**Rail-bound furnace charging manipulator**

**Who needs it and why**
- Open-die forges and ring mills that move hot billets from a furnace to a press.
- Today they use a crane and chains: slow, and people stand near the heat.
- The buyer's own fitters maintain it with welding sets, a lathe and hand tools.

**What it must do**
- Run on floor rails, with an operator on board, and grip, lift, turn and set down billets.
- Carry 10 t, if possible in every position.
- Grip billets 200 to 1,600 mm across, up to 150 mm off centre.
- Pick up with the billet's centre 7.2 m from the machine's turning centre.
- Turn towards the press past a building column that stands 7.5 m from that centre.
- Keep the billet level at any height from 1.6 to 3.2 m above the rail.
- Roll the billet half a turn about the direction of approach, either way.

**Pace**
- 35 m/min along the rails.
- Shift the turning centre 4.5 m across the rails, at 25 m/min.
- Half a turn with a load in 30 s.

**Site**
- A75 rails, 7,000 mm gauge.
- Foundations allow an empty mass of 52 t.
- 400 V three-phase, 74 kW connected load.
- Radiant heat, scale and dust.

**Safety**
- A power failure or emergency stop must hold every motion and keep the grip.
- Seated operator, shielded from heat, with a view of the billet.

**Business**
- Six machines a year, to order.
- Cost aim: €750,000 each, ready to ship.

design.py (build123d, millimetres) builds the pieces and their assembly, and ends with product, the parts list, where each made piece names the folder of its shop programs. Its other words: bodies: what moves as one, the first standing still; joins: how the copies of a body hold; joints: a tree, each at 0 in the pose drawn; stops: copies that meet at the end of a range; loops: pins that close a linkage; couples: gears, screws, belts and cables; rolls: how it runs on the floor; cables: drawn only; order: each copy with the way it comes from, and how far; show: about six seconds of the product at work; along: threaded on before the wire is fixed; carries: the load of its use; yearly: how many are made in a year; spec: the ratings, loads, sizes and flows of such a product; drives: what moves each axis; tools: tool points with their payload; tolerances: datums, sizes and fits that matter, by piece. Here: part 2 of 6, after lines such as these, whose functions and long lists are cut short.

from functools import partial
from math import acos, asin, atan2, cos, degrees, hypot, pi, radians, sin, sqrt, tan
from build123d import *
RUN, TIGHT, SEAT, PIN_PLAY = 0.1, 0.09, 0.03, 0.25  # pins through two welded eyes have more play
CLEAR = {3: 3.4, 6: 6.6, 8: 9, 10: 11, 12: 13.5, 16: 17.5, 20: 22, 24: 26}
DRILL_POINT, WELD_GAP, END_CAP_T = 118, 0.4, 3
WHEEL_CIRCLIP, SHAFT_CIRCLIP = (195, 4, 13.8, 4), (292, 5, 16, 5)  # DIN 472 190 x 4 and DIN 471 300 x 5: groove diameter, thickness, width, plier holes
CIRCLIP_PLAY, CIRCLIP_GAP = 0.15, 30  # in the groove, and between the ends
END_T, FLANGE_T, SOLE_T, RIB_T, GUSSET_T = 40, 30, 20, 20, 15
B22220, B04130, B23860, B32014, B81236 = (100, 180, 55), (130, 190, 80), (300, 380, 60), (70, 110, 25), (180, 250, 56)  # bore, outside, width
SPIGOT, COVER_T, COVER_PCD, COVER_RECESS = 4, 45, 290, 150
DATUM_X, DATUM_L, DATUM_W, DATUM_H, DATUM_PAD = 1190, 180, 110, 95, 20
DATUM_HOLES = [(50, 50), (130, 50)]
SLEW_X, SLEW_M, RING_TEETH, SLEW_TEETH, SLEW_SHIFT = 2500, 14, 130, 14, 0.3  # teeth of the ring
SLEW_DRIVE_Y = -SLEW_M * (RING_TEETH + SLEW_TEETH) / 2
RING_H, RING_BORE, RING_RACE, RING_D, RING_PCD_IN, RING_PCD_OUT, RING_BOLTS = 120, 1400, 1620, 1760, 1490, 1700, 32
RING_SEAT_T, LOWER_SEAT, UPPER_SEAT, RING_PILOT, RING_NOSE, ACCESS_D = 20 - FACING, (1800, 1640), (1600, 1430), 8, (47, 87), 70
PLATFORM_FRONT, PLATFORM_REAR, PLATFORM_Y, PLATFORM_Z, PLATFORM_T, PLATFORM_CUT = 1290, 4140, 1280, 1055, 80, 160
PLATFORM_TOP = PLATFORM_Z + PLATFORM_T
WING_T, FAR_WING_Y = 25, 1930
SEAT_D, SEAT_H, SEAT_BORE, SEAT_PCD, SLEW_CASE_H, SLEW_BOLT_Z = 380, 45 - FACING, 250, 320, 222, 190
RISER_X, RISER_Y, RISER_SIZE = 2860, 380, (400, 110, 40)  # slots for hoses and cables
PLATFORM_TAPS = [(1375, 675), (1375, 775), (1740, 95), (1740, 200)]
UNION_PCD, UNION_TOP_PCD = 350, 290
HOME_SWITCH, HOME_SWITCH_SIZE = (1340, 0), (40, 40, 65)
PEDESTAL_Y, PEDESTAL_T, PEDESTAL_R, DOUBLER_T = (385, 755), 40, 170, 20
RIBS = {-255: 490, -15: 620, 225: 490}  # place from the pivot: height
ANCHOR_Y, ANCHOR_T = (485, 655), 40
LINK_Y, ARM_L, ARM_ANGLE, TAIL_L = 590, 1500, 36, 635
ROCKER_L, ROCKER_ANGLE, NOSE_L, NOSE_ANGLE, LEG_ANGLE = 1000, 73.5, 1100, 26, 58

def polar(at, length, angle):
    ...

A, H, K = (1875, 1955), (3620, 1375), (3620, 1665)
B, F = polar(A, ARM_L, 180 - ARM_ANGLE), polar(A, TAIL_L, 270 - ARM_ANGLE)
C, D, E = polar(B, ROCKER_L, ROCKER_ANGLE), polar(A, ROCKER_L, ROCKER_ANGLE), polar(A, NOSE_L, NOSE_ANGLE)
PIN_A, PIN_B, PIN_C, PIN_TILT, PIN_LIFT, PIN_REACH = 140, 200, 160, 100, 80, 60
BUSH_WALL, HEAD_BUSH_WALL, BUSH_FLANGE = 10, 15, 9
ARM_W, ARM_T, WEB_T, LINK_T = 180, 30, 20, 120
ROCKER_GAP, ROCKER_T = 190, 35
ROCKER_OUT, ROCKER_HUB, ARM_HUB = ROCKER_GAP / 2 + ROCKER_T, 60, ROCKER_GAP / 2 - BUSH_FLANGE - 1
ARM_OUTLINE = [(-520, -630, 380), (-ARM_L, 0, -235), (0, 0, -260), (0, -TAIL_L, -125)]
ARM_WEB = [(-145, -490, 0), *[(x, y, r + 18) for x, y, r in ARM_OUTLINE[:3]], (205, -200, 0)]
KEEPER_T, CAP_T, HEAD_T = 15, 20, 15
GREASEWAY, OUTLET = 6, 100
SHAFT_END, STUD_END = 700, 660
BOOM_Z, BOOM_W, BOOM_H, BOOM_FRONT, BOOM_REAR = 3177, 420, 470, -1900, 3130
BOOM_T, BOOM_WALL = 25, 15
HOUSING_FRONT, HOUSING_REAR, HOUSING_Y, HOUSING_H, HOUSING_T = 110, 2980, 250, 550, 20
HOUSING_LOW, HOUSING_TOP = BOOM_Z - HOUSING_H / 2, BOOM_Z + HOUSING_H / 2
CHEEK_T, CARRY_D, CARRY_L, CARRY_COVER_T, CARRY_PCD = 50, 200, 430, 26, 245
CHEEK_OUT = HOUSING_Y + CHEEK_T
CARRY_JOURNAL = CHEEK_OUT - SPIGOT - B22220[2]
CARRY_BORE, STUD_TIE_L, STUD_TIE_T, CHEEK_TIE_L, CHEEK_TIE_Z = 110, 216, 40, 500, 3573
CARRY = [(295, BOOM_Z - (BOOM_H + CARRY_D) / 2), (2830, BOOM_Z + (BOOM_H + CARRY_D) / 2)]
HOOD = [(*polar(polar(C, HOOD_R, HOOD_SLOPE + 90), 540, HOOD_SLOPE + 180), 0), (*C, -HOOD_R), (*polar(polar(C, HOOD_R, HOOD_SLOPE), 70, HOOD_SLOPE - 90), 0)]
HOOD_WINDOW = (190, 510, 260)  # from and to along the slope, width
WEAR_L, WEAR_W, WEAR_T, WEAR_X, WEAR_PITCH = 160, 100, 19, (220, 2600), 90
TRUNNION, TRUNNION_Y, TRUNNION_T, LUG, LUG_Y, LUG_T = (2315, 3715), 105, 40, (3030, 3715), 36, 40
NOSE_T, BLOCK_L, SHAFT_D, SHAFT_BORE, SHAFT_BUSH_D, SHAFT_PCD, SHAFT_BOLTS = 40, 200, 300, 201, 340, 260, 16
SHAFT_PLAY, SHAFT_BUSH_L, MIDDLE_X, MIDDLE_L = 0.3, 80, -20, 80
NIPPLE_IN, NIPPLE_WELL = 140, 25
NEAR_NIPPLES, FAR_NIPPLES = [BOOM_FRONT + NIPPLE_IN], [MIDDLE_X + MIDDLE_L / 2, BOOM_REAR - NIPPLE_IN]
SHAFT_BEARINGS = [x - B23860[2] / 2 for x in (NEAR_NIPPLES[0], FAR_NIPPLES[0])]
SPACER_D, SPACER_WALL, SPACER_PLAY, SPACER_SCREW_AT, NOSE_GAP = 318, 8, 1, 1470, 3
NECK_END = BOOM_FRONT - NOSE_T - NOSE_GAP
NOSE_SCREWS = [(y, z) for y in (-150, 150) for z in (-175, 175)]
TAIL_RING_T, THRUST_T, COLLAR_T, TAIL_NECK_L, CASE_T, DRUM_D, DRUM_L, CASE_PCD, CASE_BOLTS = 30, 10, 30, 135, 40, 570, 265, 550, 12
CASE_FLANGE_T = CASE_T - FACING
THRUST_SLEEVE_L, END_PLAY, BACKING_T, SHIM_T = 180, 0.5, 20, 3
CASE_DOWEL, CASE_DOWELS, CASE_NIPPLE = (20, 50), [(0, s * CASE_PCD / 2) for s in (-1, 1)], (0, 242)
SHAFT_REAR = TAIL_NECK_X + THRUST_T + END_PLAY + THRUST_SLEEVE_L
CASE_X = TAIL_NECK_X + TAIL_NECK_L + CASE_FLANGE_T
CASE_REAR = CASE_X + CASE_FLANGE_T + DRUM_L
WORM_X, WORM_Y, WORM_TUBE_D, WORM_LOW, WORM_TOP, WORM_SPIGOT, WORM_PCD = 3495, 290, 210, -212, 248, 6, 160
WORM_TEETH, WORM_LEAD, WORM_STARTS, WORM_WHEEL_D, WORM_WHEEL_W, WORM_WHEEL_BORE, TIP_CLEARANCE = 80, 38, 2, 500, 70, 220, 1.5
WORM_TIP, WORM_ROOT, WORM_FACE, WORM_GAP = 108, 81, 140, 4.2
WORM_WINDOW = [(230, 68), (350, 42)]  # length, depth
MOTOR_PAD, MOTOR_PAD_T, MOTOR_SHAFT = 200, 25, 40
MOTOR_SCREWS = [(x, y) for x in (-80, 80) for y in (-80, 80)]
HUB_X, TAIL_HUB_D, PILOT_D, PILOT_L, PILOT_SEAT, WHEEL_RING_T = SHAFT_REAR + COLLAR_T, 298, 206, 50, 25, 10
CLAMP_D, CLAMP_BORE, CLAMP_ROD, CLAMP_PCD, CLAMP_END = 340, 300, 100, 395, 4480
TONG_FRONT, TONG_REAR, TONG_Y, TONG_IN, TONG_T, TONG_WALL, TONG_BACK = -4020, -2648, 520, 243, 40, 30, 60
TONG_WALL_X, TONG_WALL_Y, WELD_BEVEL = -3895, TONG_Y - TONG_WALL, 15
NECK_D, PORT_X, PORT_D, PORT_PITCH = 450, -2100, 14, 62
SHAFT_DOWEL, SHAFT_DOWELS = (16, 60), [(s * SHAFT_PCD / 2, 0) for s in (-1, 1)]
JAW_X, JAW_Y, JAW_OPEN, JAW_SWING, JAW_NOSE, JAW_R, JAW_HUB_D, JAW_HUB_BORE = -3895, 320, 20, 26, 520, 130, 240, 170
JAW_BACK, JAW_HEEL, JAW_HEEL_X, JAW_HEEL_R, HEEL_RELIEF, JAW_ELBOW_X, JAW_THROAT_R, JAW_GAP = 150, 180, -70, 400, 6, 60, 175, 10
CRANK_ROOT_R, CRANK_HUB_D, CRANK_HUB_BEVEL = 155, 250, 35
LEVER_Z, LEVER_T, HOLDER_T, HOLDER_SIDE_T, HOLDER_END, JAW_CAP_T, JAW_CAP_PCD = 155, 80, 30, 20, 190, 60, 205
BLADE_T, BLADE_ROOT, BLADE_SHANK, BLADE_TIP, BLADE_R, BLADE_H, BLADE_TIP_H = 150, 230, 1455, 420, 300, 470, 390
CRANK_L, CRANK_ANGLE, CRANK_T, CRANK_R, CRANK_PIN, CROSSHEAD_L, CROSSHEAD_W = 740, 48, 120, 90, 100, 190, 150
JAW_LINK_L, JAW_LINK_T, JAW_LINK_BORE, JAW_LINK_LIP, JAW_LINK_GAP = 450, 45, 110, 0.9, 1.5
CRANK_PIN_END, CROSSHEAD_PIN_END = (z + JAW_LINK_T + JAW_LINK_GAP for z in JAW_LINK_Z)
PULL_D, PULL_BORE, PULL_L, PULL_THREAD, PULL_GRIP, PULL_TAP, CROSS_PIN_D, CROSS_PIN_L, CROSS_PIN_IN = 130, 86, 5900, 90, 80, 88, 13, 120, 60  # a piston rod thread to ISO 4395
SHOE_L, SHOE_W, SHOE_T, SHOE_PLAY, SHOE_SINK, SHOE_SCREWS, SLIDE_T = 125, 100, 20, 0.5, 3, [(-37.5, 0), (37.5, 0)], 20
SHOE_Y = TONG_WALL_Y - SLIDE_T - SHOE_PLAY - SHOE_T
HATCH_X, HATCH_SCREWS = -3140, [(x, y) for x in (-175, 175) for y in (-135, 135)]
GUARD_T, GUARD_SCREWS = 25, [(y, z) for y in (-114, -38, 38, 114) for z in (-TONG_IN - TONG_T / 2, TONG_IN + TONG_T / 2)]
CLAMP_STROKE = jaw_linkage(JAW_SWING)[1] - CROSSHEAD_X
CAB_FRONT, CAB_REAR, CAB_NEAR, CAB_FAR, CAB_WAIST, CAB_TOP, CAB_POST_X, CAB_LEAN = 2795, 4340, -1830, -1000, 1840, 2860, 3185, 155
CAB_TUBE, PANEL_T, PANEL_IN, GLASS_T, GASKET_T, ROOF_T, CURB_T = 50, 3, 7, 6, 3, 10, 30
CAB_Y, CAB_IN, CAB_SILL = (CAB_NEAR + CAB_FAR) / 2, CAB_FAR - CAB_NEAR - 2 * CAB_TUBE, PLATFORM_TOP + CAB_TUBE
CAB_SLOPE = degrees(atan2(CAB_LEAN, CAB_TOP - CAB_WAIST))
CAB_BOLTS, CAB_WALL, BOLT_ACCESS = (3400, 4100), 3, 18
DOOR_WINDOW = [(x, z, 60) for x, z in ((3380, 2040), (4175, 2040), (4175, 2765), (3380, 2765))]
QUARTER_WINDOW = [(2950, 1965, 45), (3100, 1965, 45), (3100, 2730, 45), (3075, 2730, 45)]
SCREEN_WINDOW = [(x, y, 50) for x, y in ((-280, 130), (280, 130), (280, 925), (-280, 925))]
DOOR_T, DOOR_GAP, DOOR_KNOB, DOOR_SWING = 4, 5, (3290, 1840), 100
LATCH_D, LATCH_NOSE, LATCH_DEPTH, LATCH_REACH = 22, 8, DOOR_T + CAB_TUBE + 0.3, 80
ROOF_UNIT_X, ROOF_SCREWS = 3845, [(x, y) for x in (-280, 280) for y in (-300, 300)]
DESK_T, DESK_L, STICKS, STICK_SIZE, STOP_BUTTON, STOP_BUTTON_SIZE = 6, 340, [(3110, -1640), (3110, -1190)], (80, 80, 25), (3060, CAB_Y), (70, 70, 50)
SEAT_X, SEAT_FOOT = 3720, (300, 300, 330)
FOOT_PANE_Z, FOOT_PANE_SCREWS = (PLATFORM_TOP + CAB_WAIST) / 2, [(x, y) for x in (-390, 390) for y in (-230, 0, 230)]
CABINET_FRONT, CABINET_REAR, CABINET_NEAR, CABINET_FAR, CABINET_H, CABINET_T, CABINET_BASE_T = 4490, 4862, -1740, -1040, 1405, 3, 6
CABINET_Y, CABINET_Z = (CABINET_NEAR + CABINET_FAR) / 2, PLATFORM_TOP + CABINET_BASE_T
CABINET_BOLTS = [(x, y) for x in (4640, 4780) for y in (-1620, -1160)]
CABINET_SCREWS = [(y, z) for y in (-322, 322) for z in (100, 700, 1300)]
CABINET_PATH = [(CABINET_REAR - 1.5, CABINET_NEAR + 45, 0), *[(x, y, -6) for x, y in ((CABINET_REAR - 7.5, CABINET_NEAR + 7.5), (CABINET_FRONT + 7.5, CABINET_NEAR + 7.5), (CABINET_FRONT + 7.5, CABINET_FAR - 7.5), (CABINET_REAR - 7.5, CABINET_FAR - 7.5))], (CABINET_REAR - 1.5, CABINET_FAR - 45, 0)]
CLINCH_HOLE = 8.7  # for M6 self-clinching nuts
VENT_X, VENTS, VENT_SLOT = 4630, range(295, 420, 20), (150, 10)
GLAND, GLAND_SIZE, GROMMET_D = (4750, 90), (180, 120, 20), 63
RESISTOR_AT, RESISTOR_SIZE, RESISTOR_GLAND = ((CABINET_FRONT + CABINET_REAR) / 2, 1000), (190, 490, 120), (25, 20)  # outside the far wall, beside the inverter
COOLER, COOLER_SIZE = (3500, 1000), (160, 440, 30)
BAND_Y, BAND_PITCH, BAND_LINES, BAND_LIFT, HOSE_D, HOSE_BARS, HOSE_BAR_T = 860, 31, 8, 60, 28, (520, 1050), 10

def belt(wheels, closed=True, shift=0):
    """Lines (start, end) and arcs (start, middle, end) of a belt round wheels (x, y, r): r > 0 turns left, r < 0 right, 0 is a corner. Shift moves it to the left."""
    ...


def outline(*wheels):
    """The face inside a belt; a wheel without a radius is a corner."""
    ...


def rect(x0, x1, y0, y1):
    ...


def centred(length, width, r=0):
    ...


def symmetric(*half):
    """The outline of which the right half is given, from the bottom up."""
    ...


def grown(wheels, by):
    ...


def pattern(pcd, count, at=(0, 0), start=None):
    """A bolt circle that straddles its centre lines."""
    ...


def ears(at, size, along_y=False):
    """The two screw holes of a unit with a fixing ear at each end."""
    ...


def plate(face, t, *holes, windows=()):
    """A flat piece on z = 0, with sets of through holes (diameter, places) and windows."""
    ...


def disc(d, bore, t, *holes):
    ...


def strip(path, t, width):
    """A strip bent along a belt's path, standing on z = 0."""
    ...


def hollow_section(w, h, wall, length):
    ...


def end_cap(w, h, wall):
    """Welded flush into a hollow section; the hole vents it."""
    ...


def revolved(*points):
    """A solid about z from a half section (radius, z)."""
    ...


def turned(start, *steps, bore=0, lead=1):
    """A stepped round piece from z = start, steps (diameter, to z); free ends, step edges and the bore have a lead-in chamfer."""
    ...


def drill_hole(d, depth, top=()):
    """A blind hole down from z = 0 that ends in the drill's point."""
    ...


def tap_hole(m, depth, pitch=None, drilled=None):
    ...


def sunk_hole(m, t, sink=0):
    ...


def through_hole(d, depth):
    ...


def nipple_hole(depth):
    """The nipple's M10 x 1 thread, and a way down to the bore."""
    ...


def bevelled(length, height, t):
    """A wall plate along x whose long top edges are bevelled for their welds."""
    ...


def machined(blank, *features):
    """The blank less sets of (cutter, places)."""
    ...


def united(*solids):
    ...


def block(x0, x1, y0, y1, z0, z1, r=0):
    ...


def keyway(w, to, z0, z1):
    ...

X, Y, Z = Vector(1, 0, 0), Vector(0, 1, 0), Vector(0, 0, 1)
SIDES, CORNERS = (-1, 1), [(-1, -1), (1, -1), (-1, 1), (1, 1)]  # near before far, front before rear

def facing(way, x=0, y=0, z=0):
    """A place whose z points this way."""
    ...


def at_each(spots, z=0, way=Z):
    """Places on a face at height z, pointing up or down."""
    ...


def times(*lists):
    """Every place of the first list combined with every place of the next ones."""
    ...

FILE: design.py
def make_buffer_pad():
    return plate(rect(0, DATUM_L, 10, DATUM_H - 5), DATUM_PAD, (CLEAR[12], DATUM_HOLES))


def make_buffer_plate():
    return plate(rect(0, DATUM_L, 10, DATUM_H - 5), RIB_T, (CLEAR[12], DATUM_HOLES))


# ---------------------------------------------------------------- platform

SLEW_DRIVE = (SLEW_X, SLEW_DRIVE_Y)


def make_platform():
    half = [(PLATFORM_FRONT, PLATFORM_CUT - PLATFORM_Y), (PLATFORM_FRONT + PLATFORM_CUT, -PLATFORM_Y), (PLATFORM_REAR, -PLATFORM_Y)]
    blank = plate(outline(*half, *[(x, -y) for x, y in reversed(half)]), PLATFORM_T, (SEAT_BORE + 10, [SLEW_DRIVE]), windows=[Pos(RISER_X, s * RISER_Y) * centred(*RISER_SIZE) for s in SIDES])
    return machined(
        blank,
        (tap_hole(24, 45), at_each(pattern(RING_PCD_IN, RING_BOLTS, (SLEW_X, 0)), 0, -Z)),
        (tap_hole(12, 25), at_each([(x, s * y) for x, y in PLATFORM_TAPS for s in SIDES], PLATFORM_T)),
        (tap_hole(6, 15), at_each(ears(HOME_SWITCH, HOME_SWITCH_SIZE, True), 0, -Z)),
        (sunk_hole(12, PLATFORM_T), at_each(pattern(UNION_TOP_PCD, 4, (SLEW_X, 0)), PLATFORM_T)),
        (tap_hole(10, 25), at_each([(x, CAB_FAR - CAB_TUBE / 2) for x in CAB_BOLTS] + ears(COOLER, COOLER_SIZE, True), PLATFORM_T)),
    )


def make_upper_ring_seat():
    """Levelled on shims, welded last, and ground flat on the platform; its bore centres the inner ring, and so sets the pinion's mesh."""
    return disc(*UPPER_SEAT, RING_SEAT_T, (CLEAR[24], pattern(RING_PCD_IN, RING_BOLTS)))


def make_cab_wing():
    shelf = CABINET_REAR + 20
    edge = [(2605, -PLATFORM_Y), (2605, -1700), (CAB_FRONT, CAB_NEAR), (CAB_REAR, CAB_NEAR), (CAB_REAR, CABINET_NEAR - 20), (shelf, CABINET_NEAR - 20), (shelf, CAB_FAR), (PLATFORM_REAR, CAB_FAR), (PLATFORM_REAR, -PLATFORM_Y)]
    return plate(outline(*edge), WING_T, (10, [(x, CAB_NEAR + CAB_TUBE / 2) for x in CAB_BOLTS] + CABINET_BOLTS + ears((SEAT_X, CAB_Y - 20), SEAT_FOOT)))


def make_pump_wing():
    front = PLATFORM_FRONT + 25
    return plate(outline((front, PLATFORM_Y - PLATFORM_CUT + 25), (PLATFORM_FRONT + PLATFORM_CUT, PLATFORM_Y), (3750, PLATFORM_Y), (3750, FAR_WING_Y), (front, FAR_WING_Y)), WING_T)


def make_drive_seat():
    """Set by a gauge from the upper ring seat's bore, welded, and then ground flat; its own bore takes the slew drive's pilot."""
    return disc(SEAT_D, SEAT_BORE, SEAT_H, (16, pattern(SEAT_PCD, 8)))


def make_pedestal_plate():
    foot = PLATFORM_TOP - A[1]
    return plate(outline((-470, foot), (420, foot), (420, foot + 100), (0, 0, PEDESTAL_R), (-470, foot + 100)), PEDESTAL_T, (PIN_A, [(0, 0)]))


def make_pedestal_doubler():
    return disc(250, PIN_A, DOUBLER_T)


def pedestal_rib(h):
    return plate(outline((0, 0), (90, 0), (90, 30), (25, h), (0, h)), RIB_T)


def make_short_rib():
    return pedestal_rib(min(RIBS.values()))


def make_long_rib():
    return pedestal_rib(max(RIBS.values()))


def make_anchor_plate():
    foot, lift = PLATFORM_TOP - K[1], (0, H[1] - K[1])
    return plate(outline((-120, foot), (440, foot), (440, foot + 150), (0, 0, 120)), ANCHOR_T, (PIN_TILT, [(0, 0)]), (PIN_LIFT, [lift]))


# ---------------------------------------------------------------- linkage

ARM_BOSS_A, ARM_BOSS_B, ROCKER_BOSS_A, ROCKER_BOSS_D, ROCKER_BOSS_E, CARRIER_BOSS_B, CARRIER_BOSS_C = 260, 300, 230, 250, 170, 300, 230
ROCKER_D, ROCKER_E = polar((0, 0), ROCKER_L, ROCKER_ANGLE), polar((0, 0), NOSE_L, NOSE_ANGLE)
ROCKER_OUTLINE = [(0, 0, 190), (600, 375, -150), (*ROCKER_E, 115), (*ROCKER_D, 165), (110, 735, -105)]


def boss(d, bore, length):
    return turned(0, (d, length), bore=bore)


def bush(pin, length, flange=BUSH_FLANGE, wall=BUSH_WALL):
    """Its flange stands on z = 0, its body goes down."""
    # grease grooves are left out
    return turned(-length, (pin + 2 * wall + TIGHT, 0), (pin + 2 * wall + 40, flange), bore=pin)


def headed(d, length, head, greaseway, outlets, keeper_hole):
    """The head stands on z = 0. A nipple in it feeds a cross hole under each bearing; the other end is tapped for the keeper."""
    blank, crossings = turned(-length, (d - PIN_PLAY, 0), (head, HEAD_T)), [facing(X, d / 2, 0, -z) for z in outlets]
    return machined(blank, (greaseway, [Pos(0, 0, HEAD_T)]), (through_hole(GREASEWAY, d), crossings), (keeper_hole, [facing(-Z, z=-length)]))


def pin(d, length, head):
    return headed(d, length, head, tap_hole(10, 12, 1, HEAD_T + OUTLET + 8), [OUTLET], tap_hole(20, 40))


def keeper(d, t):
    return machined(disc(d, 0, t), (sunk_hole(20, t), [Pos(0, 0, t)]))


def tapped_ends(blank, *ends):
    return machined(blank, (tap_hole(20, 40), [facing(Z if z > 0 else -Z, z=z) for z in ends]))


def make_arm_plate():
    return plate(outline(*ARM_OUTLINE), ARM_T, (ARM_BOSS_A + WELD_GAP, [(0, 0)]), (ARM_BOSS_B + WELD_GAP, [(-ARM_L, 0)]), (PIN_LIFT, [(0, -TAIL_L)]))


def make_arm_web():
    """One rolled strip closes the arm's box, and leaves the tail open as a fork."""
    return strip(ARM_WEB, WEB_T, ARM_W - 2 * ARM_T)


def make_arm_hub():
    return boss(ARM_BOSS_A, PIN_A + 2 * BUSH_WALL, 2 * ARM_HUB)


def make_arm_head():
    return boss(ARM_BOSS_B, PIN_B, SHAFT_END - LINK_Y + ARM_W / 2)


def make_hose_bar():
    """Stands out from the far arm; the boom's lines are strapped to it."""
    return plate(rect(-20, 20, LINK_Y + ARM_W / 2, BAND_Y + BAND_LINES * BAND_PITCH), HOSE_BAR_T)


def make_rocker_plate():
    return plate(outline(*ROCKER_OUTLINE), ROCKER_T, (ROCKER_BOSS_A + WELD_GAP, [(0, 0)]), (ROCKER_BOSS_D + WELD_GAP, [ROCKER_D]), (ROCKER_BOSS_E + WELD_GAP, [ROCKER_E]))


def make_rocker_front():
    # ends clear of the arm's back, with the arms at their top and the boom tilted down
    return plate(rect(500, 720, -ROCKER_GAP / 2, ROCKER_GAP / 2), WEB_T)


def make_rocker_top():
    return plate(rect(200, 720, -ROCKER_GAP / 2, ROCKER_GAP / 2), WEB_T)


def make_rocker_hub():
    return boss(ROCKER_BOSS_A, PIN_A + 2 * BUSH_WALL, ROCKER_HUB)


def make_rocker_eye():
    return boss(ROCKER_BOSS_D, PIN_A, 80)


def make_nose_boss():
    return boss(ROCKER_BOSS_E, PIN_TILT, 70)


LINK_R = 185
LINK_NIPPLES = [facing(-Y, x, -LINK_R, LINK_T / 2) for x in (0, -ARM_L)]


def make_upper_link():
    """From D at the origin to C. A nipple under each eye feeds the gap between its two bushes."""
    neck = [(-250, 530, -400), (250 - ARM_L, 530, -400)]
    wheels = [(0, 0, LINK_R), *neck, (-ARM_L, 0, LINK_R), *[(x, -y, r) for x, y, r in reversed(neck)]]
    blank = plate(outline(*wheels), LINK_T, (PIN_A + 2 * BUSH_WALL, [(0, 0)]), (PIN_C + 2 * BUSH_WALL, [(-ARM_L, 0)]))
    return machined(blank, (nipple_hole(LINK_R), LINK_NIPPLES))


def make_pivot_bush():
    return bush(PIN_A, 58)


def make_link_bush():
    return bush(PIN_C, 58)


HEAD_BOSS_L, HEAD_BUSH_L = LINK_Y - ARM_W / 2 - BUSH_FLANGE - 1 - HOUSING_Y, 160
HEAD_NIPPLE = facing(X, CARRIER_BOSS_B / 2, 0, HEAD_BOSS_L - HEAD_BUSH_L / 2)


def make_head_bush():
    return machined(bush(PIN_B, HEAD_BUSH_L, wall=HEAD_BUSH_WALL), (through_hole(GREASEWAY, PIN_B / 2), [Pos(0, 0, -HEAD_BOSS_L) * HEAD_NIPPLE]))


PEDESTAL_IN, PEDESTAL_OUT = PEDESTAL_Y[0] - DOUBLER_T, PEDESTAL_Y[1] + PEDESTAL_T + DOUBLER_T
ANCHOR_IN, ANCHOR_OUT = ANCHOR_Y[0], ANCHOR_Y[1] + ANCHOR_T
EYE_OUT = 150
PIN_GREASEWAYS = (14, 1.5, 250), (40, 2.5, 225)  # thread length, pitch and drilled depth, from the head and from the keeper


def make_pedestal_pin():
    """Drilled through from both ends, it feeds the arm's hub and both of the rocker's; the keeper's screw plugs it."""
    outlets = [PEDESTAL_OUT - LINK_Y + k * (ROCKER_GAP + ROCKER_HUB) / 2 for k in (-1, 0, 1)]
    return headed(PIN_A, PEDESTAL_OUT - PEDESTAL_IN, 170, tap_hole(20, *PIN_GREASEWAYS[0]), outlets, tap_hole(20, *PIN_GREASEWAYS[1]))


def make_nose_pin():
    return pin(PIN_TILT, 2 * ROCKER_OUT, 120)


def make_tail_pin():
    return pin(PIN_LIFT, ARM_W, 115)


def make_tilt_anchor_pin():
    return pin(PIN_TILT, ANCHOR_OUT - ANCHOR_IN, 120)


def make_lift_anchor_pin():
    return pin(PIN_LIFT, ANCHOR_OUT - ANCHOR_IN, 115)


def make_link_pin():
    return tapped_ends(turned(0, (PIN_A - PIN_PLAY, 2 * EYE_OUT)), 0, 2 * EYE_OUT)


def make_link_stud():
    return tapped_ends(turned(0, (PIN_C + TIGHT, 270), (PIN_C - PIN_PLAY, STUD_END - HOUSING_Y)), STUD_END - HOUSING_Y)


def make_head_shaft():
    """Ties both arms together, so that their cylinders keep step."""
    return tapped_ends(disc(PIN_B - PIN_PLAY, 0, 2 * SHAFT_END), 0, 2 * SHAFT_END)


def make_small_keeper():
    return keeper(120, KEEPER_T)


def make_large_keeper():
    return keeper(170, KEEPER_T)


def flag(r, reach):
    return machined(plate(outline((0, 0, r), (reach, -r / 2), (reach, r / 2)), KEEPER_T), (sunk_hole(20, KEEPER_T), [Pos(0, 0, KEEPER_T)]))


def make_pin_flag():
    return flag(100, 125)


def make_tail_flag():
    return flag(58, 80)


def make_stud_cap():
    return keeper(255, CAP_T)


def make_shaft_cap():
    return keeper(320, CAP_T)


# ---------------------------------------------------------------- carrier


def wear_holes(x, across):
    return [(x + s * WEAR_PITCH / 2, across) for s in SIDES]


def housing_side(*outside):
    """Clears the head shaft and the rollers' bearings."""
    edge = [(HOUSING_FRONT, HOUSING_LOW), (HOUSING_REAR, HOUSING_LOW), (HOUSING_REAR, HOUSING_TOP), (*CARRY[1], 145), (2540, HOUSING_TOP), (HOUSING_FRONT, HOUSING_TOP)]
    blank = plate(outline(*edge), HOUSING_T, (PIN_B + 20, [B]), (B22220[1] + 4, CARRY))
    return machined(blank, (sunk_hole(8, HOUSING_T), at_each(wear_holes(WEAR_X[0], BOOM_Z) + wear_holes(WEAR_X[1], BOOM_Z), *outside)))


def make_near_housing_side():
    return housing_side(HOUSING_T, Z)


def make_far_housing_side():
    return housing_side(0, -Z)


def housing_deck(x0, x1, pad, *outside):
    y = HOUSING_Y - HOUSING_T
    return machined(plate(rect(x0, x1, -y, y), HOUSING_T), (sunk_hole(8, HOUSING_T), at_each(wear_holes(pad, 0), *outside)))


def make_housing_top():
    return housing_deck(HOUSING_FRONT, CARRY[1][0] - 130, WEAR_X[0], HOUSING_T, Z)


def make_housing_bottom():
    return housing_deck(round(B[0]) + 130, HOUSING_REAR, WEAR_X[1], 0, -Z)


def roller_seat(k):
    return (B22220[1], [CARRY[k]]), (12, pattern(CARRY_PCD, 8, CARRY[k]))


def make_cheek():
    wheels = [(*CARRY[0], 170), (*B, 240), (1250, HOUSING_LOW + 10), (1500, HOUSING_LOW + 10), (1500, HOUSING_TOP - 60), (*C, 200)]
    return plate(outline(*wheels), CHEEK_T, (CARRIER_BOSS_B + WELD_GAP, [B]), (CARRIER_BOSS_C + WELD_GAP, [C]), *roller_seat(0))


def make_roller_ear():
    return plate(outline((2555, 3300), (HOUSING_REAR, 3300), (*CARRY[1], 150), (2555, 3436)), CHEEK_T, *roller_seat(1))


def make_hood():
    """Rolled over the top between the cheeks; the reach cylinder looks through its window."""
    start, end = belt(HOOD, False)[0]
    way, (s0, s1, w) = Vector(end) - Vector(start), HOOD_WINDOW
    window = Plane(Vector(*start, HOUSING_Y), x_dir=way, z_dir=Z.cross(way)).location * Pos((s0 + s1) / 2, 0, -WEB_T)
    return machined(strip(HOOD, WEB_T, 2 * HOUSING_Y), (plate(centred(s1 - s0, w, 30), 2 * WEB_T), [window]))


def make_stud_tie():
    """With the cheek tie, it takes the bending of the overhung link studs across the cheeks."""
    return plate(centred(STUD_TIE_L, 2 * HOUSING_Y), STUD_TIE_T)


def make_cheek_tie():
    return plate(centred(CHEEK_TIE_L, 2 * HOUSING_Y), CHEEK_T)


def make_head_boss():
    return machined(boss(CARRIER_BOSS_B, PIN_B + 2 * HEAD_BUSH_WALL, HEAD_BOSS_L), (nipple_hole(CARRIER_BOSS_B / 2), [HEAD_NIPPLE]))


def make_stud_boss():
    return boss(CARRIER_BOSS_C, PIN_C, LINK_Y - LINK_T / 2 - BUSH_FLANGE - 1 - HOUSING_Y)


def make_boss_rib():
    return plate(outline((0, 0), (75, 0), (75, 15), (15, 160), (0, 160)), RIB_T)


def make_trunnion_bracket():
    foot = HOUSING_TOP - TRUNNION[1]
    return plate(symmetric((147, foot), (105, 60), (60, 60), (25, 78)), TRUNNION_T, (PIN_REACH, [(0, 0)]))


def make_trunnion_pin():
    """Its thread takes a puller."""
    return tapped_ends(turned(0, (PIN_REACH - RUN, 36), (PIN_REACH + TIGHT, 36 + TRUNNION_T)), 36 + TRUNNION_T)


def make_carrying_roller():
    return boss(CARRY_D, CARRY_BORE, CARRY_L)


def make_roller_axle():
    end = CHEEK_OUT - SPIGOT
    return turned(-end, (B22220[0] + SEAT, -CARRY_L / 2), (CARRY_BORE + TIGHT, CARRY_L / 2), (B22220[0] + SEAT, end))


def make_roller_spacer():
    return boss(125, B22220[0] + 0.5, CARRY_JOURNAL - CARRY_L / 2)


def roller_cover_blank():
    return machined(turned(-SPIGOT, (B22220[1] - RUN, 0), (290, CARRY_COVER_T)), (through_hole(COVER_RECESS, SPIGOT), [Pos()]))


def make_roller_cover():
    """Its spigot points down and bears on the bearing's outer ring. A plug shuts the jacking thread in its middle."""
    screws = at_each(pattern(CARRY_PCD, 8), CARRY_COVER_T)
    return machined(roller_cover_blank(), (through_hole(12, CARRY_COVER_T), [Pos(0, 0, CARRY_COVER_T)]), (sunk_hole(12, CARRY_COVER_T), screws))


def make_wear_pad():
    """Screwed from outside, so that it slides out of the housing's mouth with the boom in place."""
    return plate(centred(WEAR_L, WEAR_W), WEAR_T, (8, wear_holes(0, 0)))


# ---------------------------------------------------------------- boom and roll gear


BOOM_IN = BOOM_W / 2 - BOOM_WALL


def make_boom_track():
    """The boom's top and bottom, on which the carrying rollers run."""
    return plate(rect(BOOM_FRONT, BOOM_REAR, -BOOM_W / 2, BOOM_W / 2), BOOM_T)


def boom_wall(nipples):
    return plate(rect(BOOM_FRONT, BOOM_REAR, BOOM_T - BOOM_H / 2, BOOM_H / 2 - BOOM_T), BOOM_WALL, (NIPPLE_WELL, [(x, 0) for x in nipples]))


def make_near_boom_wall():
    return boom_wall(NEAR_NIPPLES)


def make_far_boom_wall():
    return boom_wall(FAR_NIPPLES)


def shaft_block(length, bore, side, greaseway):
    blank = plate(centred(2 * BOOM_IN, BOOM_H - 2 * BOOM_T), length, (bore, [(0, 0)]))
    return machined(blank, (through_hole(6, BOOM_IN), [facing(X * side, side * BOOM_IN, 0, greaseway)]))


def make_front_block():
    """The outer rings of both roller bearings float in their blocks; the shaft is located at the tail."""
    return machined(shaft_block(BLOCK_L, B23860[1], -1, NIPPLE_IN), (tap_hole(20, 45), at_each(NOSE_SCREWS, 0, -Z)))


def make_middle_block():
    return shaft_block(MIDDLE_L, B23860[1], 1, MIDDLE_L / 2)


def make_rear_block():
    return shaft_block(BLOCK_L, SHAFT_BUSH_D, 1, BLOCK_L - NIPPLE_IN)


def make_shaft_bush():
    """Steadies the shaft's tail beside the worm wheel."""
    blank = disc(SHAFT_BUSH_D + TIGHT, SHAFT_D + SHAFT_PLAY, SHAFT_BUSH_L)
    return machined(blank, (through_hole(GREASEWAY, SHAFT_BUSH_D / 2), [facing(X, SHAFT_BUSH_D / 2 + 1, 0, SHAFT_BUSH_L / 2)]))


def make_nose_flange():
    return machined(disc(600, SPACER_D + 2 * NOSE_GAP, NOSE_T), (sunk_hole(20, NOSE_T), at_each(NOSE_SCREWS, NOSE_T)))


def make_boom_lug():
    foot = BOOM_Z + BOOM_H / 2 - LUG[1]
    return plate(outline((-70, foot), (70, foot), (0, 0, 65)), LUG_T, (PIN_REACH, [(0, 0)]))


def make_lug_pin():
    return turned(0, (PIN_REACH - PIN_PLAY, 2 * LUG_Y + LUG_T), (PIN_REACH + TIGHT, 2 * (LUG_Y + LUG_T)))


def make_tail_ring():
    return disc(520, SHAFT_BUSH_D + 2, TAIL_RING_T)


def make_tail_neck():
    return disc(470, 430, TAIL_NECK_L)


def dowel_hole(dowel):
    """For one half of a dowel."""
    return drill_hole(dowel[0], dowel[1] / 2 + 1)


def make_neck_flange():
    """The dowel holes go through, so that they are reamed together with the case's."""
    return disc(600, 430, CASE_FLANGE_T, (CLEAR[16], pattern(CASE_PCD, CASE_BOLTS)), (CASE_DOWEL[0], CASE_DOWELS))


SHAFT_SEATS = [(x - TONG_REAR, x - TONG_REAR + B23860[2]) for x in SHAFT_BEARINGS]
SHAFT_GROOVE = (SHAFT_SEATS[1][1], SHAFT_SEATS[1][1] + SHAFT_CIRCLIP[1] + CIRCLIP_PLAY)


def make_main_shaft():
    """Has no cross hole: bolts and dowels lie in its end faces. The roller bearings are shrunk on two raised seats,
    and two spacers locate them between the tong neck and a circlip, whose groove lies behind the second, where the shaft bends little."""
    length = SHAFT_REAR - TONG_REAR
    grooved = machined(disc(SHAFT_D, SHAFT_BORE, length), (rod(SPACER_D, *SHAFT_GROOVE, SHAFT_CIRCLIP[0]), [Pos()]))
    blank = united(grooved, *[rod(SHAFT_D + 2 * SEAT, *seat, SHAFT_BORE) for seat in SHAFT_SEATS])
    bolts = at_each(pattern(SHAFT_PCD, SHAFT_BOLTS), 0, -Z) + at_each(pattern(SHAFT_PCD, SHAFT_BOLTS), length)
    return machined(blank, (tap_hole(20, 45), bolts), (drill_hole(PILOT_D, PILOT_SEAT), [Pos(0, 0, length)]), (dowel_hole(SHAFT_DOWEL), at_each(SHAFT_DOWELS, 0, -Z)))


def shaft_spacer(length):
    return disc(SPACER_D, SPACER_D - 2 * SPACER_WALL, length)


def make_nose_spacer():
    """Welded to the tong neck, it reaches through the nose flange to the front bearing's inner ring."""
    return shaft_spacer(SHAFT_BEARINGS[0] - NECK_END - SPACER_PLAY)


SPACER_SCREWS = [Rot(0, 0, turn) * facing(Y, z=SPACER_SCREW_AT) for turn in (0, 120, 240)]


def make_bearing_spacer():
    """Between the two inner rings; its play lets the shaft bend. Three set screws centre it where the shaft bends least."""
    blank = shaft_spacer(SHAFT_SEATS[1][0] - SHAFT_SEATS[0][1] - SPACER_PLAY)
    return machined(blank, (through_hole(12, 2 * SPACER_WALL), times(SPACER_SCREWS, lifted(SPACER_D / 2))))


def make_thrust_washer():
    """Its thickness is chosen at assembly to leave the end play."""
    return disc(400, SHAFT_D + 1, THRUST_T)


def make_thrust_sleeve():
    return disc(360, SHAFT_D + 2, THRUST_SLEEVE_L)


def make_thrust_collar():
    return disc(360, PILOT_D + 2, COLLAR_T, (CLEAR[20], pattern(SHAFT_PCD, SHAFT_BOLTS)))


WHEEL_SEAT = WORM_X - WORM_WHEEL_W / 2 - HUB_X
THRUST_X = CASE_REAR - B81236[2]


def make_tail_hub():
    """Its pilot enters the shaft; one circle of bolts clamps wheel, hub and collar to the shaft's end."""
    steps = (PILOT_D - RUN, 0), (TAIL_HUB_D, WHEEL_SEAT), (WORM_WHEEL_BORE - RUN, THRUST_X - BACKING_T - HUB_X), (B81236[0] + SEAT, CASE_REAR - HUB_X - 20)
    return machined(turned(-PILOT_L, *steps, bore=PULL_D + 10), (through_hole(CLEAR[20], WHEEL_SEAT), at_each(pattern(SHAFT_PCD, SHAFT_BOLTS), WHEEL_SEAT)))


def make_backing_ring():
    """Backs the thrust bearing's shaft washer over its whole raceway; it is faced at assembly to set the wheel in the worms' plane."""
    return boss(B81236[1] - 3, B81236[0] + 0.5, BACKING_T)


def make_wheel_ring():
    """Spreads the bolts' load over the bronze."""
    return disc(TAIL_HUB_D, WORM_WHEEL_BORE + 1, WHEEL_RING_T, (CLEAR[20], pattern(SHAFT_PCD, SHAFT_BOLTS)))


def make_case_flange():
    """Two dowels hold the worms at their distance from the wheel."""
    return machined(disc(600, 510, CASE_FLANGE_T, (16, pattern(CASE_PCD, CASE_BOLTS))), (dowel_hole(CASE_DOWEL), at_each(CASE_DOWELS, CASE_FLANGE_T)))

SADDLES = [facing(Y, s * WORM_Y, DRUM_D / 2, WORM_X - CASE_X - CASE_FLANGE_T) for s in SIDES]


def make_case_drum():
    return machined(disc(DRUM_D, 510, DRUM_L), (through_hole(WORM_TUBE_D, DRUM_D), SADDLES))


def make_case_back():
    return machined(disc(DRUM_D, 160, CASE_T, (20, pattern(CLAMP_PCD, 8))), (nipple_hole(CASE_T), at_each([CASE_NIPPLE], CASE_T)))


def make_thrust_seat():
    return boss(290, B81236[1] + RUN, 15)


def make_worm_tube():
    """The wheel passes through the stepped window on its +x side."""
    r = WORM_TUBE_D / 2
    blank = turned(WORM_LOW, (WORM_TUBE_D - WELD_GAP, WORM_TOP), bore=B32014[1])
    window = united(*[block(r - depth, r, -r, r, -length / 2, length / 2) for length, depth in WORM_WINDOW])
    return machined(blank, (window, [Pos()]), (tap_hole(12, 25), at_each(pattern(WORM_PCD, 4), WORM_LOW, -Z)))


def make_motor_pad():
    return plate(centred(MOTOR_PAD, MOTOR_PAD, 15), MOTOR_PAD_T, (B32014[1], [(0, 0)]), (12, MOTOR_SCREWS))


def make_worm_cap():
    spigot = WORM_SPIGOT + SHIM_T
    blank = turned(-spigot, (B32014[1] - RUN, 0), (WORM_TUBE_D - 2, CAP_T))
    return machined(blank, (through_hole(96, 3), [facing(-Z, z=-spigot)]), (sunk_hole(12, CAP_T), at_each(pattern(WORM_PCD, 4), CAP_T)))


def make_worm_shim():
    """Ground at assembly, to leave the taper roller bearings 0.05 to 0.1 of play."""
    return disc(WORM_TUBE_D - 2, B32014[1] + 1, SHIM_T, (CLEAR[12], pattern(WORM_PCD, 4)))


WORM_ENDS = (WORM_LOW + WORM_SPIGOT, WORM_TOP - WORM_SPIGOT)
WORM_PITCH, WORM_SOCKET, WORM_KEYWAY = WORM_LEAD / WORM_STARTS, 60, (12, 23.3)


def worm_blank():
    (low, top), journal, neck = WORM_ENDS, B32014[0] + SEAT, WORM_ROOT - 1
    blank = turned(low, (journal, low + B32014[2]), (neck, -WORM_FACE / 2), (WORM_TIP, WORM_FACE / 2), (neck, top - B32014[2]), (journal, top))
    return machined(blank, (through_hole(MOTOR_SHAFT, WORM_SOCKET + 15), [Pos(0, 0, top)]))


def make_worm():
    """Two right-hand starts; the motor's keyed shaft goes into its top."""
    top, r, flank = WORM_ENDS[1], WORM_ROOT / 2, tan(radians(20))
    rise = (WORM_TIP - WORM_ROOT) / 2 + 1
    with BuildPart() as groove:
        with BuildLine() as path:
            Helix(WORM_LEAD, WORM_LEAD, r)
        with BuildSketch(Plane.XZ):
            add(outline((r, -WORM_GAP / 2), (r + rise, -WORM_GAP / 2 - rise * flank), (r + rise, WORM_GAP / 2 + rise * flank), (r, WORM_GAP / 2)))
        sweep(path=path.line, is_frenet=True)
    turns = [(groove.part, [Pos(0, 0, (k + 0.5) * WORM_PITCH)]) for k in range(-6, 4)]
    return machined(worm_blank(), *turns, (keyway(*WORM_KEYWAY, top - WORM_SOCKET, top), [Pos()]))


# ---------------------------------------------------------------- tongs

JAW_PINS = [(JAW_X, s * JAW_Y) for s in SIDES]


def tong_plate(*holes, windows=()):
    return plate(rect(TONG_FRONT, TONG_REAR, -TONG_Y, TONG_Y), TONG_T, (PIN_A, JAW_PINS), *holes, windows=windows)


def guard_taps():
    return tap_hole(16, 30), [facing(-X, TONG_FRONT, y, TONG_T / 2) for y, z in GUARD_SCREWS if z > 0]


def make_tong_top():
    screws = [p for at in JAW_PINS for p in pattern(JAW_CAP_PCD, 4, at)] + [(HATCH_X + x, y) for x, y in HATCH_SCREWS]
    return machined(tong_plate((12, screws), windows=[Pos(HATCH_X, 0) * centred(300, 220, 50)]), guard_taps())


def make_tong_bottom():
    return machined(tong_plate(), guard_taps())


def make_tong_side():
    return bevelled(TONG_REAR - TONG_WALL_X, 2 * TONG_IN, TONG_WALL)


def make_slide_bar():
    """The crosshead's shoes run on these, which take the load's weight when the tongs are rolled."""
    return plate(centred(round(CLAMP_STROKE + SHOE_L + 20), CRANK_T), SLIDE_T)


def make_tong_back():
    """The dowel holes go through, so that they are reamed together with the shaft's."""
    holes = (PULL_D + 2 * BUSH_WALL, [(0, 0)]), (CLEAR[20], pattern(SHAFT_PCD, SHAFT_BOLTS)), (SHAFT_DOWEL[0], SHAFT_DOWELS)
    return plate(centred(2 * TONG_WALL_Y, 2 * TONG_IN), TONG_BACK, *holes)


PORTS = [facing(X * s, s * NECK_D / 2, 0, PORT_X - TONG_REAR) for s in SIDES]
PORT_SCREWS = [(0, s * PORT_PITCH / 2) for s in SIDES]


def make_tong_neck():
    """A close fit on the shaft. Two ports take oil against fretting, and to free it."""
    blank = disc(NECK_D, SHAFT_D + RUN, NECK_END - TONG_REAR)
    return machined(blank, (through_hole(PORT_D, NECK_D), PORTS[:1]), (tap_hole(8, 18), times(PORTS, at_each(PORT_SCREWS))))


def make_port_cover():
    return plate(outline(*[(*at, 17) for at in PORT_SCREWS]), 10, (CLEAR[8], PORT_SCREWS))


def make_hatch():
    return machined(plate(centred(400, 320), CAP_T), (sunk_hole(12, CAP_T), at_each(HATCH_SCREWS, CAP_T)))


def make_tong_guard():
    return plate(centred(300, 2 * (TONG_IN + TONG_T)), GUARD_T, (CLEAR[16], GUARD_SCREWS))


def make_jaw_pin():
    length = 2 * (TONG_IN + TONG_T)
    return tapped_ends(turned(0, (PIN_A - PIN_PLAY, length)), length)


def make_jaw_pin_cap():
    return machined(keeper(250, CAP_T), (sunk_hole(12, CAP_T), at_each(pattern(JAW_CAP_PCD, 4), CAP_T)))


CRANK_EYE = polar((0, 0), CRANK_L, -CRANK_ANGLE)


def jaw_lever(*tail, holes=()):
    """Its back rises to a shoulder, on which the blade's heel bears; the corner is relieved for the heel's edge."""
    shoulder = (JAW_HEEL_X, JAW_BACK + JAW_HEEL_R, -JAW_HEEL_R), (-BLADE_ROOT, JAW_HEEL), (-BLADE_ROOT, JAW_R)
    return plate(outline((-JAW_NOSE, JAW_R), (-JAW_NOSE, -JAW_R), *tail, *shoulder), LEVER_T, (PIN_A + 2 * BUSH_WALL, [(0, 0)]), (HEEL_RELIEF, shoulder[-1:]), *holes)


def make_jaw_lever():
    """The near jaw's; its crank lies between the two."""
    return jaw_lever((-HOLDER_END, -JAW_R), (JAW_R - JAW_BACK, 0, JAW_BACK))


def make_crank_lever():
    """The far jaw's, whose two cranks straddle the near one. Its inner edge is hollowed where it swings up to the near jaw's levers."""
    throat, hollow = (-HOLDER_END, -JAW_R - JAW_THROAT_R, -JAW_THROAT_R), (*polar((0, 0), 2 * JAW_Y, JAW_OPEN - 90), -JAW_R - JAW_GAP)
    return jaw_lever(throat, hollow, (*CRANK_EYE, CRANK_R), (JAW_ELBOW_X, JAW_BACK - JAW_R, JAW_R), holes=[(CRANK_PIN, [CRANK_EYE])])


def make_jaw_crank():
    wheels = [(0, 0, CRANK_ROOT_R), (140, -CRANK_ROOT_R), (CRANK_L, 0, CRANK_R), (140, CRANK_ROOT_R)]
    return plate(outline(*wheels), CRANK_T, (JAW_HUB_BORE, [(0, 0)]), (CRANK_PIN, [(CRANK_L, 0)]))


def make_crank_hub():
    """Takes the crank's torque to a lever; both ends are bevelled for welds through the whole wall."""
    r, bore, length, bevel = CRANK_HUB_D / 2, JAW_HUB_BORE / 2, LEVER_Z - CRANK_T / 2, CRANK_HUB_BEVEL
    return revolved((r - bevel, 0), (r, bevel), (r, length - bevel), (r - bevel, length), (bore + 1, length), (bore, length - 1), (bore, 1), (bore + 1, 0))


def make_jaw_hub():
    return disc(JAW_HUB_D, JAW_HUB_BORE, 2 * LEVER_Z)


def make_holder_front():
    return plate(centred(2 * JAW_R, BLADE_H), HOLDER_T)


def make_holder_side():
    return bevelled(JAW_NOSE + HOLDER_T - HOLDER_END, BLADE_H, HOLDER_SIDE_T)


def make_jaw_cap():
    return plate(rect(-JAW_NOSE - HOLDER_T - 10, -BLADE_ROOT - 10, -JAW_R - HOLDER_SIDE_T, JAW_R + 90), JAW_CAP_T)


def blade_shank():
    return [(BLADE_SHANK, BLADE_TIP_H / 2), (340, BLADE_H / 2), (0, BLADE_H / 2), (0, -BLADE_H / 2), (340, -BLADE_H / 2), (BLADE_SHANK, -BLADE_TIP_H / 2)]


def blade_tip(start):
    r, half = 45, BLADE_TIP_H / 2
    return [(start, -half), (start + BLADE_TIP - r, r - half, r), (start + BLADE_TIP - r, half - r, r), (start, half)]


def make_jaw_blade():
    """The tapering shank lies on z = 0; the tip is bent up, towards the work."""
    knee = Axis((BLADE_SHANK, 0, BLADE_T + BLADE_R), (0, -1, 0))
    with BuildPart() as part:
        extrude(outline(*blade_shank()), BLADE_T)
        revolve(part.faces().sort_by(Axis.X)[-1], knee, JAW_OPEN)
        extrude(outline(*blade_tip(BLADE_SHANK)).rotate(knee, JAW_OPEN), BLADE_T)
    return part.part


def make_grip_rib():
    return plate(centred(50, 36, 12), 400)


def make_jaw_wedge():
    return plate(centred(50, 44, 12), 230)


def make_jaw_link():
    ends = [(0, 0), (JAW_LINK_L, 0)]
    return plate(outline(*[(*p, CRANK_R) for p in ends]), JAW_LINK_T, (JAW_LINK_BORE, ends))


def linkage_pin(half):
    return turned(-half, (CRANK_PIN + TIGHT, half))


def make_crank_pin():
    return tapped_ends(linkage_pin(CRANK_PIN_END), -CRANK_PIN_END, CRANK_PIN_END)


def make_lever_pin():
    return linkage_pin(LEVER_Z + LEVER_T)


def make_crosshead_pin():
    return tapped_ends(linkage_pin(CROSSHEAD_PIN_END), -CROSSHEAD_PIN_END, CROSSHEAD_PIN_END)


SHOES = [facing(Y * s, 0, s * SHOE_Y, CRANK_T / 2) for s in SIDES]


def cross_hole(across, z):
    """For a spring pin that locks one of the rod's threads; it is drilled through both parts once they are screwed home."""
    return through_hole(CROSS_PIN_D, across), [facing(Y, 0, across / 2, z)]


def make_crosshead():
    """Its two arms carry the shoes."""
    half = [(CROSSHEAD_L, CROSSHEAD_W / 2), (70, CRANK_R), (SHOE_L / 2, SHOE_Y), (-SHOE_L / 2, SHOE_Y), (-SHOE_L / 2, 2 * CRANK_R), (-CRANK_R, 55)]
    holes = (CRANK_PIN, [(0, 0)]), (CROSS_PIN_D, [(CROSSHEAD_L - CROSS_PIN_IN, 0)])
    blank = plate(outline(*half, *[(x, -y) for x, y in reversed(half)]), CRANK_T, *holes)
    return machined(blank, (tap_hole(PULL_THREAD, PULL_TAP), [facing(X, CROSSHEAD_L, 0, CRANK_T / 2)]), (tap_hole(12, 32), times(SHOES, at_each(SHOE_SCREWS))))


def make_pull_rod():
    pins = [cross_hole(PULL_D, z) for z in (CROSS_PIN_IN, PULL_L - CROSS_PIN_IN)]
    return machined(disc(PULL_D, PULL_BORE, PULL_L), (tap_hole(PULL_THREAD, PULL_TAP), [facing(-Z), Pos(0, 0, PULL_L)]), *pins)


# ---------------------------------------------------------------- cab

DOOR_X, DOOR_REAR = CAB_POST_X + CAB_TUBE, CAB_REAR - CAB_TUBE
POST_RUN = CAB_TUBE / cos(radians(CAB_SLOPE))
SCREEN_L, SILL_L = hypot(CAB_LEAN, CAB_TOP - CAB_WAIST), CAB_REAR - CAB_FRONT


def cab_tube(length):
    return hollow_section(CAB_TUBE, CAB_TUBE, CAB_WALL, length)


def make_cab_sill():
    """The bolts go in through its top wall and bear on its bottom one."""
    bolts = [facing(Y, 0, CAB_TUBE / 2, x - CAB_FRONT) for x in CAB_BOLTS]
    return machined(cab_tube(SILL_L), (through_hole(CLEAR[10], CAB_TUBE), bolts), (through_hole(BOLT_ACCESS, CAB_TUBE / 2), bolts))


def make_tube_cap():
    return end_cap(CAB_TUBE, CAB_TUBE, CAB_WALL)


def make_cross_rail():
    return cab_tube(CAB_IN)


def make_cab_post():
    return cab_tube(CAB_TOP - CAB_SILL)


def make_front_post():
    """Tapped for the foot pane's screws."""
    screws = [facing(-X, -CAB_TUBE / 2, 0, FOOT_PANE_Z - CAB_SILL + z) for y, z in FOOT_PANE_SCREWS if y > 0]
    return machined(cab_tube(CAB_WAIST - CAB_TUBE - CAB_SILL), (through_hole(6, CAB_WALL), screws))


def make_waist_rail():
    return cab_tube(CAB_POST_X - CAB_FRONT)


def make_roof_rail():
    return cab_tube(SILL_L - CAB_LEAN)


def make_screen_post():
    """Leans back, with parallel mitres."""
    with BuildPart() as part:
        add(Pos(0, 0, -CAB_TUBE) * cab_tube(SCREEN_L + 2 * CAB_TUBE))
        for z, keep in ((0, Keep.TOP), (SCREEN_L, Keep.BOTTOM)):
            split(bisect_by=Plane((0, 0, z), z_dir=(-sin(radians(CAB_SLOPE)), 0, cos(radians(CAB_SLOPE)))), keep=keep)
    return part.part


def make_kick_panel():
    return plate(rect(CAB_FRONT + CAB_TUBE, CAB_POST_X, CAB_SILL, CAB_WAIST - CAB_TUBE), PANEL_T)


def make_quarter_panel():
    front = CAB_FRONT + POST_RUN
    return plate(outline((front, CAB_WAIST), (CAB_POST_X, CAB_WAIST), (CAB_POST_X, CAB_TOP), (front + CAB_LEAN, CAB_TOP)), PANEL_T, windows=[grown(QUARTER_WINDOW, 0)])


def make_side_panel():
    return plate(rect(DOOR_X, DOOR_REAR, CAB_SILL, CAB_TOP), PANEL_T, windows=[grown(DOOR_WINDOW, 0)])


def make_door():
    face = rect(DOOR_X - 20, DOOR_REAR - DOOR_GAP, CAB_SILL - 20, CAB_TOP + 20)
    return plate(face, DOOR_T, (LATCH_D + 0.5, [DOOR_KNOB]), windows=[grown(DOOR_WINDOW, 0)])


def make_screen_panel():
    return plate(rect(-CAB_IN / 2, CAB_IN / 2, 3, SCREEN_L - 3), PANEL_T, windows=[grown(SCREEN_WINDOW, 0)])


CAB_GLAND = (CAB_FAR - 140, CAB_SILL + 70)


def make_rear_panel():
    return plate(rect(CAB_NEAR + CAB_TUBE, CAB_FAR - CAB_TUBE, CAB_SILL, CAB_TOP), PANEL_T, (GROMMET_D, [CAB_GLAND]))


def gasket(window):
    return plate(grown(window, 16), GASKET_T, windows=[grown(window, 0)])


def make_door_gasket():
    return gasket(DOOR_WINDOW)


def make_quarter_gasket():
    return gasket(QUARTER_WINDOW)


def make_screen_gasket():
    return gasket(SCREEN_WINDOW)


def make_roof():
    return plate(rect(CAB_FRONT + 20 - ROOF_UNIT_X, CAB_REAR - ROOF_UNIT_X, CAB_NEAR - CAB_Y, CAB_FAR - CAB_Y), ROOF_T, (CLEAR[10], ROOF_SCREWS), windows=[centred(400, 400, 30)])


def make_roof_curb():
    return plate(centred(630, 720), CURB_T, (CLEAR[10], ROOF_SCREWS), windows=[centred(480, 520, 30)])


def make_desk():
    units = [p for at in STICKS for p in ears(at, STICK_SIZE)] + ears(STOP_BUTTON, STOP_BUTTON_SIZE)
    return plate(rect(CAB_FRONT + CAB_TUBE, CAB_FRONT + CAB_TUBE + DESK_L, CAB_Y - CAB_IN / 2, CAB_Y + CAB_IN / 2), DESK_T, (6, units), (30, [*STICKS, STOP_BUTTON]))


# ---------------------------------------------------------------- switch cabinet


def make_cabinet_base():
    return plate(rect(CABINET_FRONT, CABINET_REAR, CABINET_NEAR, CABINET_FAR), CABINET_BASE_T, (CLEAR[10], CABINET_BOLTS))


RESISTOR_SEAT, RESISTOR_SCREWS = facing(Y, RESISTOR_AT[0], CABINET_FAR, RESISTOR_AT[1]), ears((0, 0), RESISTOR_SIZE, True)


def make_cabinet_shell():
    """One sheet folded four times: air slots on the near side, the cable entry and the braking resistor on the far one."""
    slot = Pos(0, 0, -CABINET_T) * plate(centred(*VENT_SLOT, 4), CABINET_T)
    return machined(
        strip(CABINET_PATH, CABINET_T, CABINET_H),
        (slot, [facing(-Y, VENT_X, CABINET_NEAR, z) for z in VENTS]),
        (Pos(0, 0, -CABINET_T) * plate(centred(*GLAND_SIZE), CABINET_T), [facing(Y, GLAND[0], CABINET_FAR, GLAND[1])]),
        (through_hole(CLINCH_HOLE, CABINET_T), [facing(X, CABINET_REAR, CABINET_Y + y, z) for y, z in CABINET_SCREWS]),
        (through_hole(CLINCH_HOLE, CABINET_T), times([RESISTOR_SEAT], at_each(RESISTOR_SCREWS))),
        (through_hole(RESISTOR_GLAND[0] + 1, CABINET_T), [RESISTOR_SEAT]),
    )


def make_cabinet_lid():
    return plate(rect(CABINET_FRONT, CABINET_REAR + CABINET_T, CABINET_NEAR, CABINET_FAR), CABINET_T)


def around(at, spots):
    return [(at[0] + x, at[1] + y) for x, y in spots]
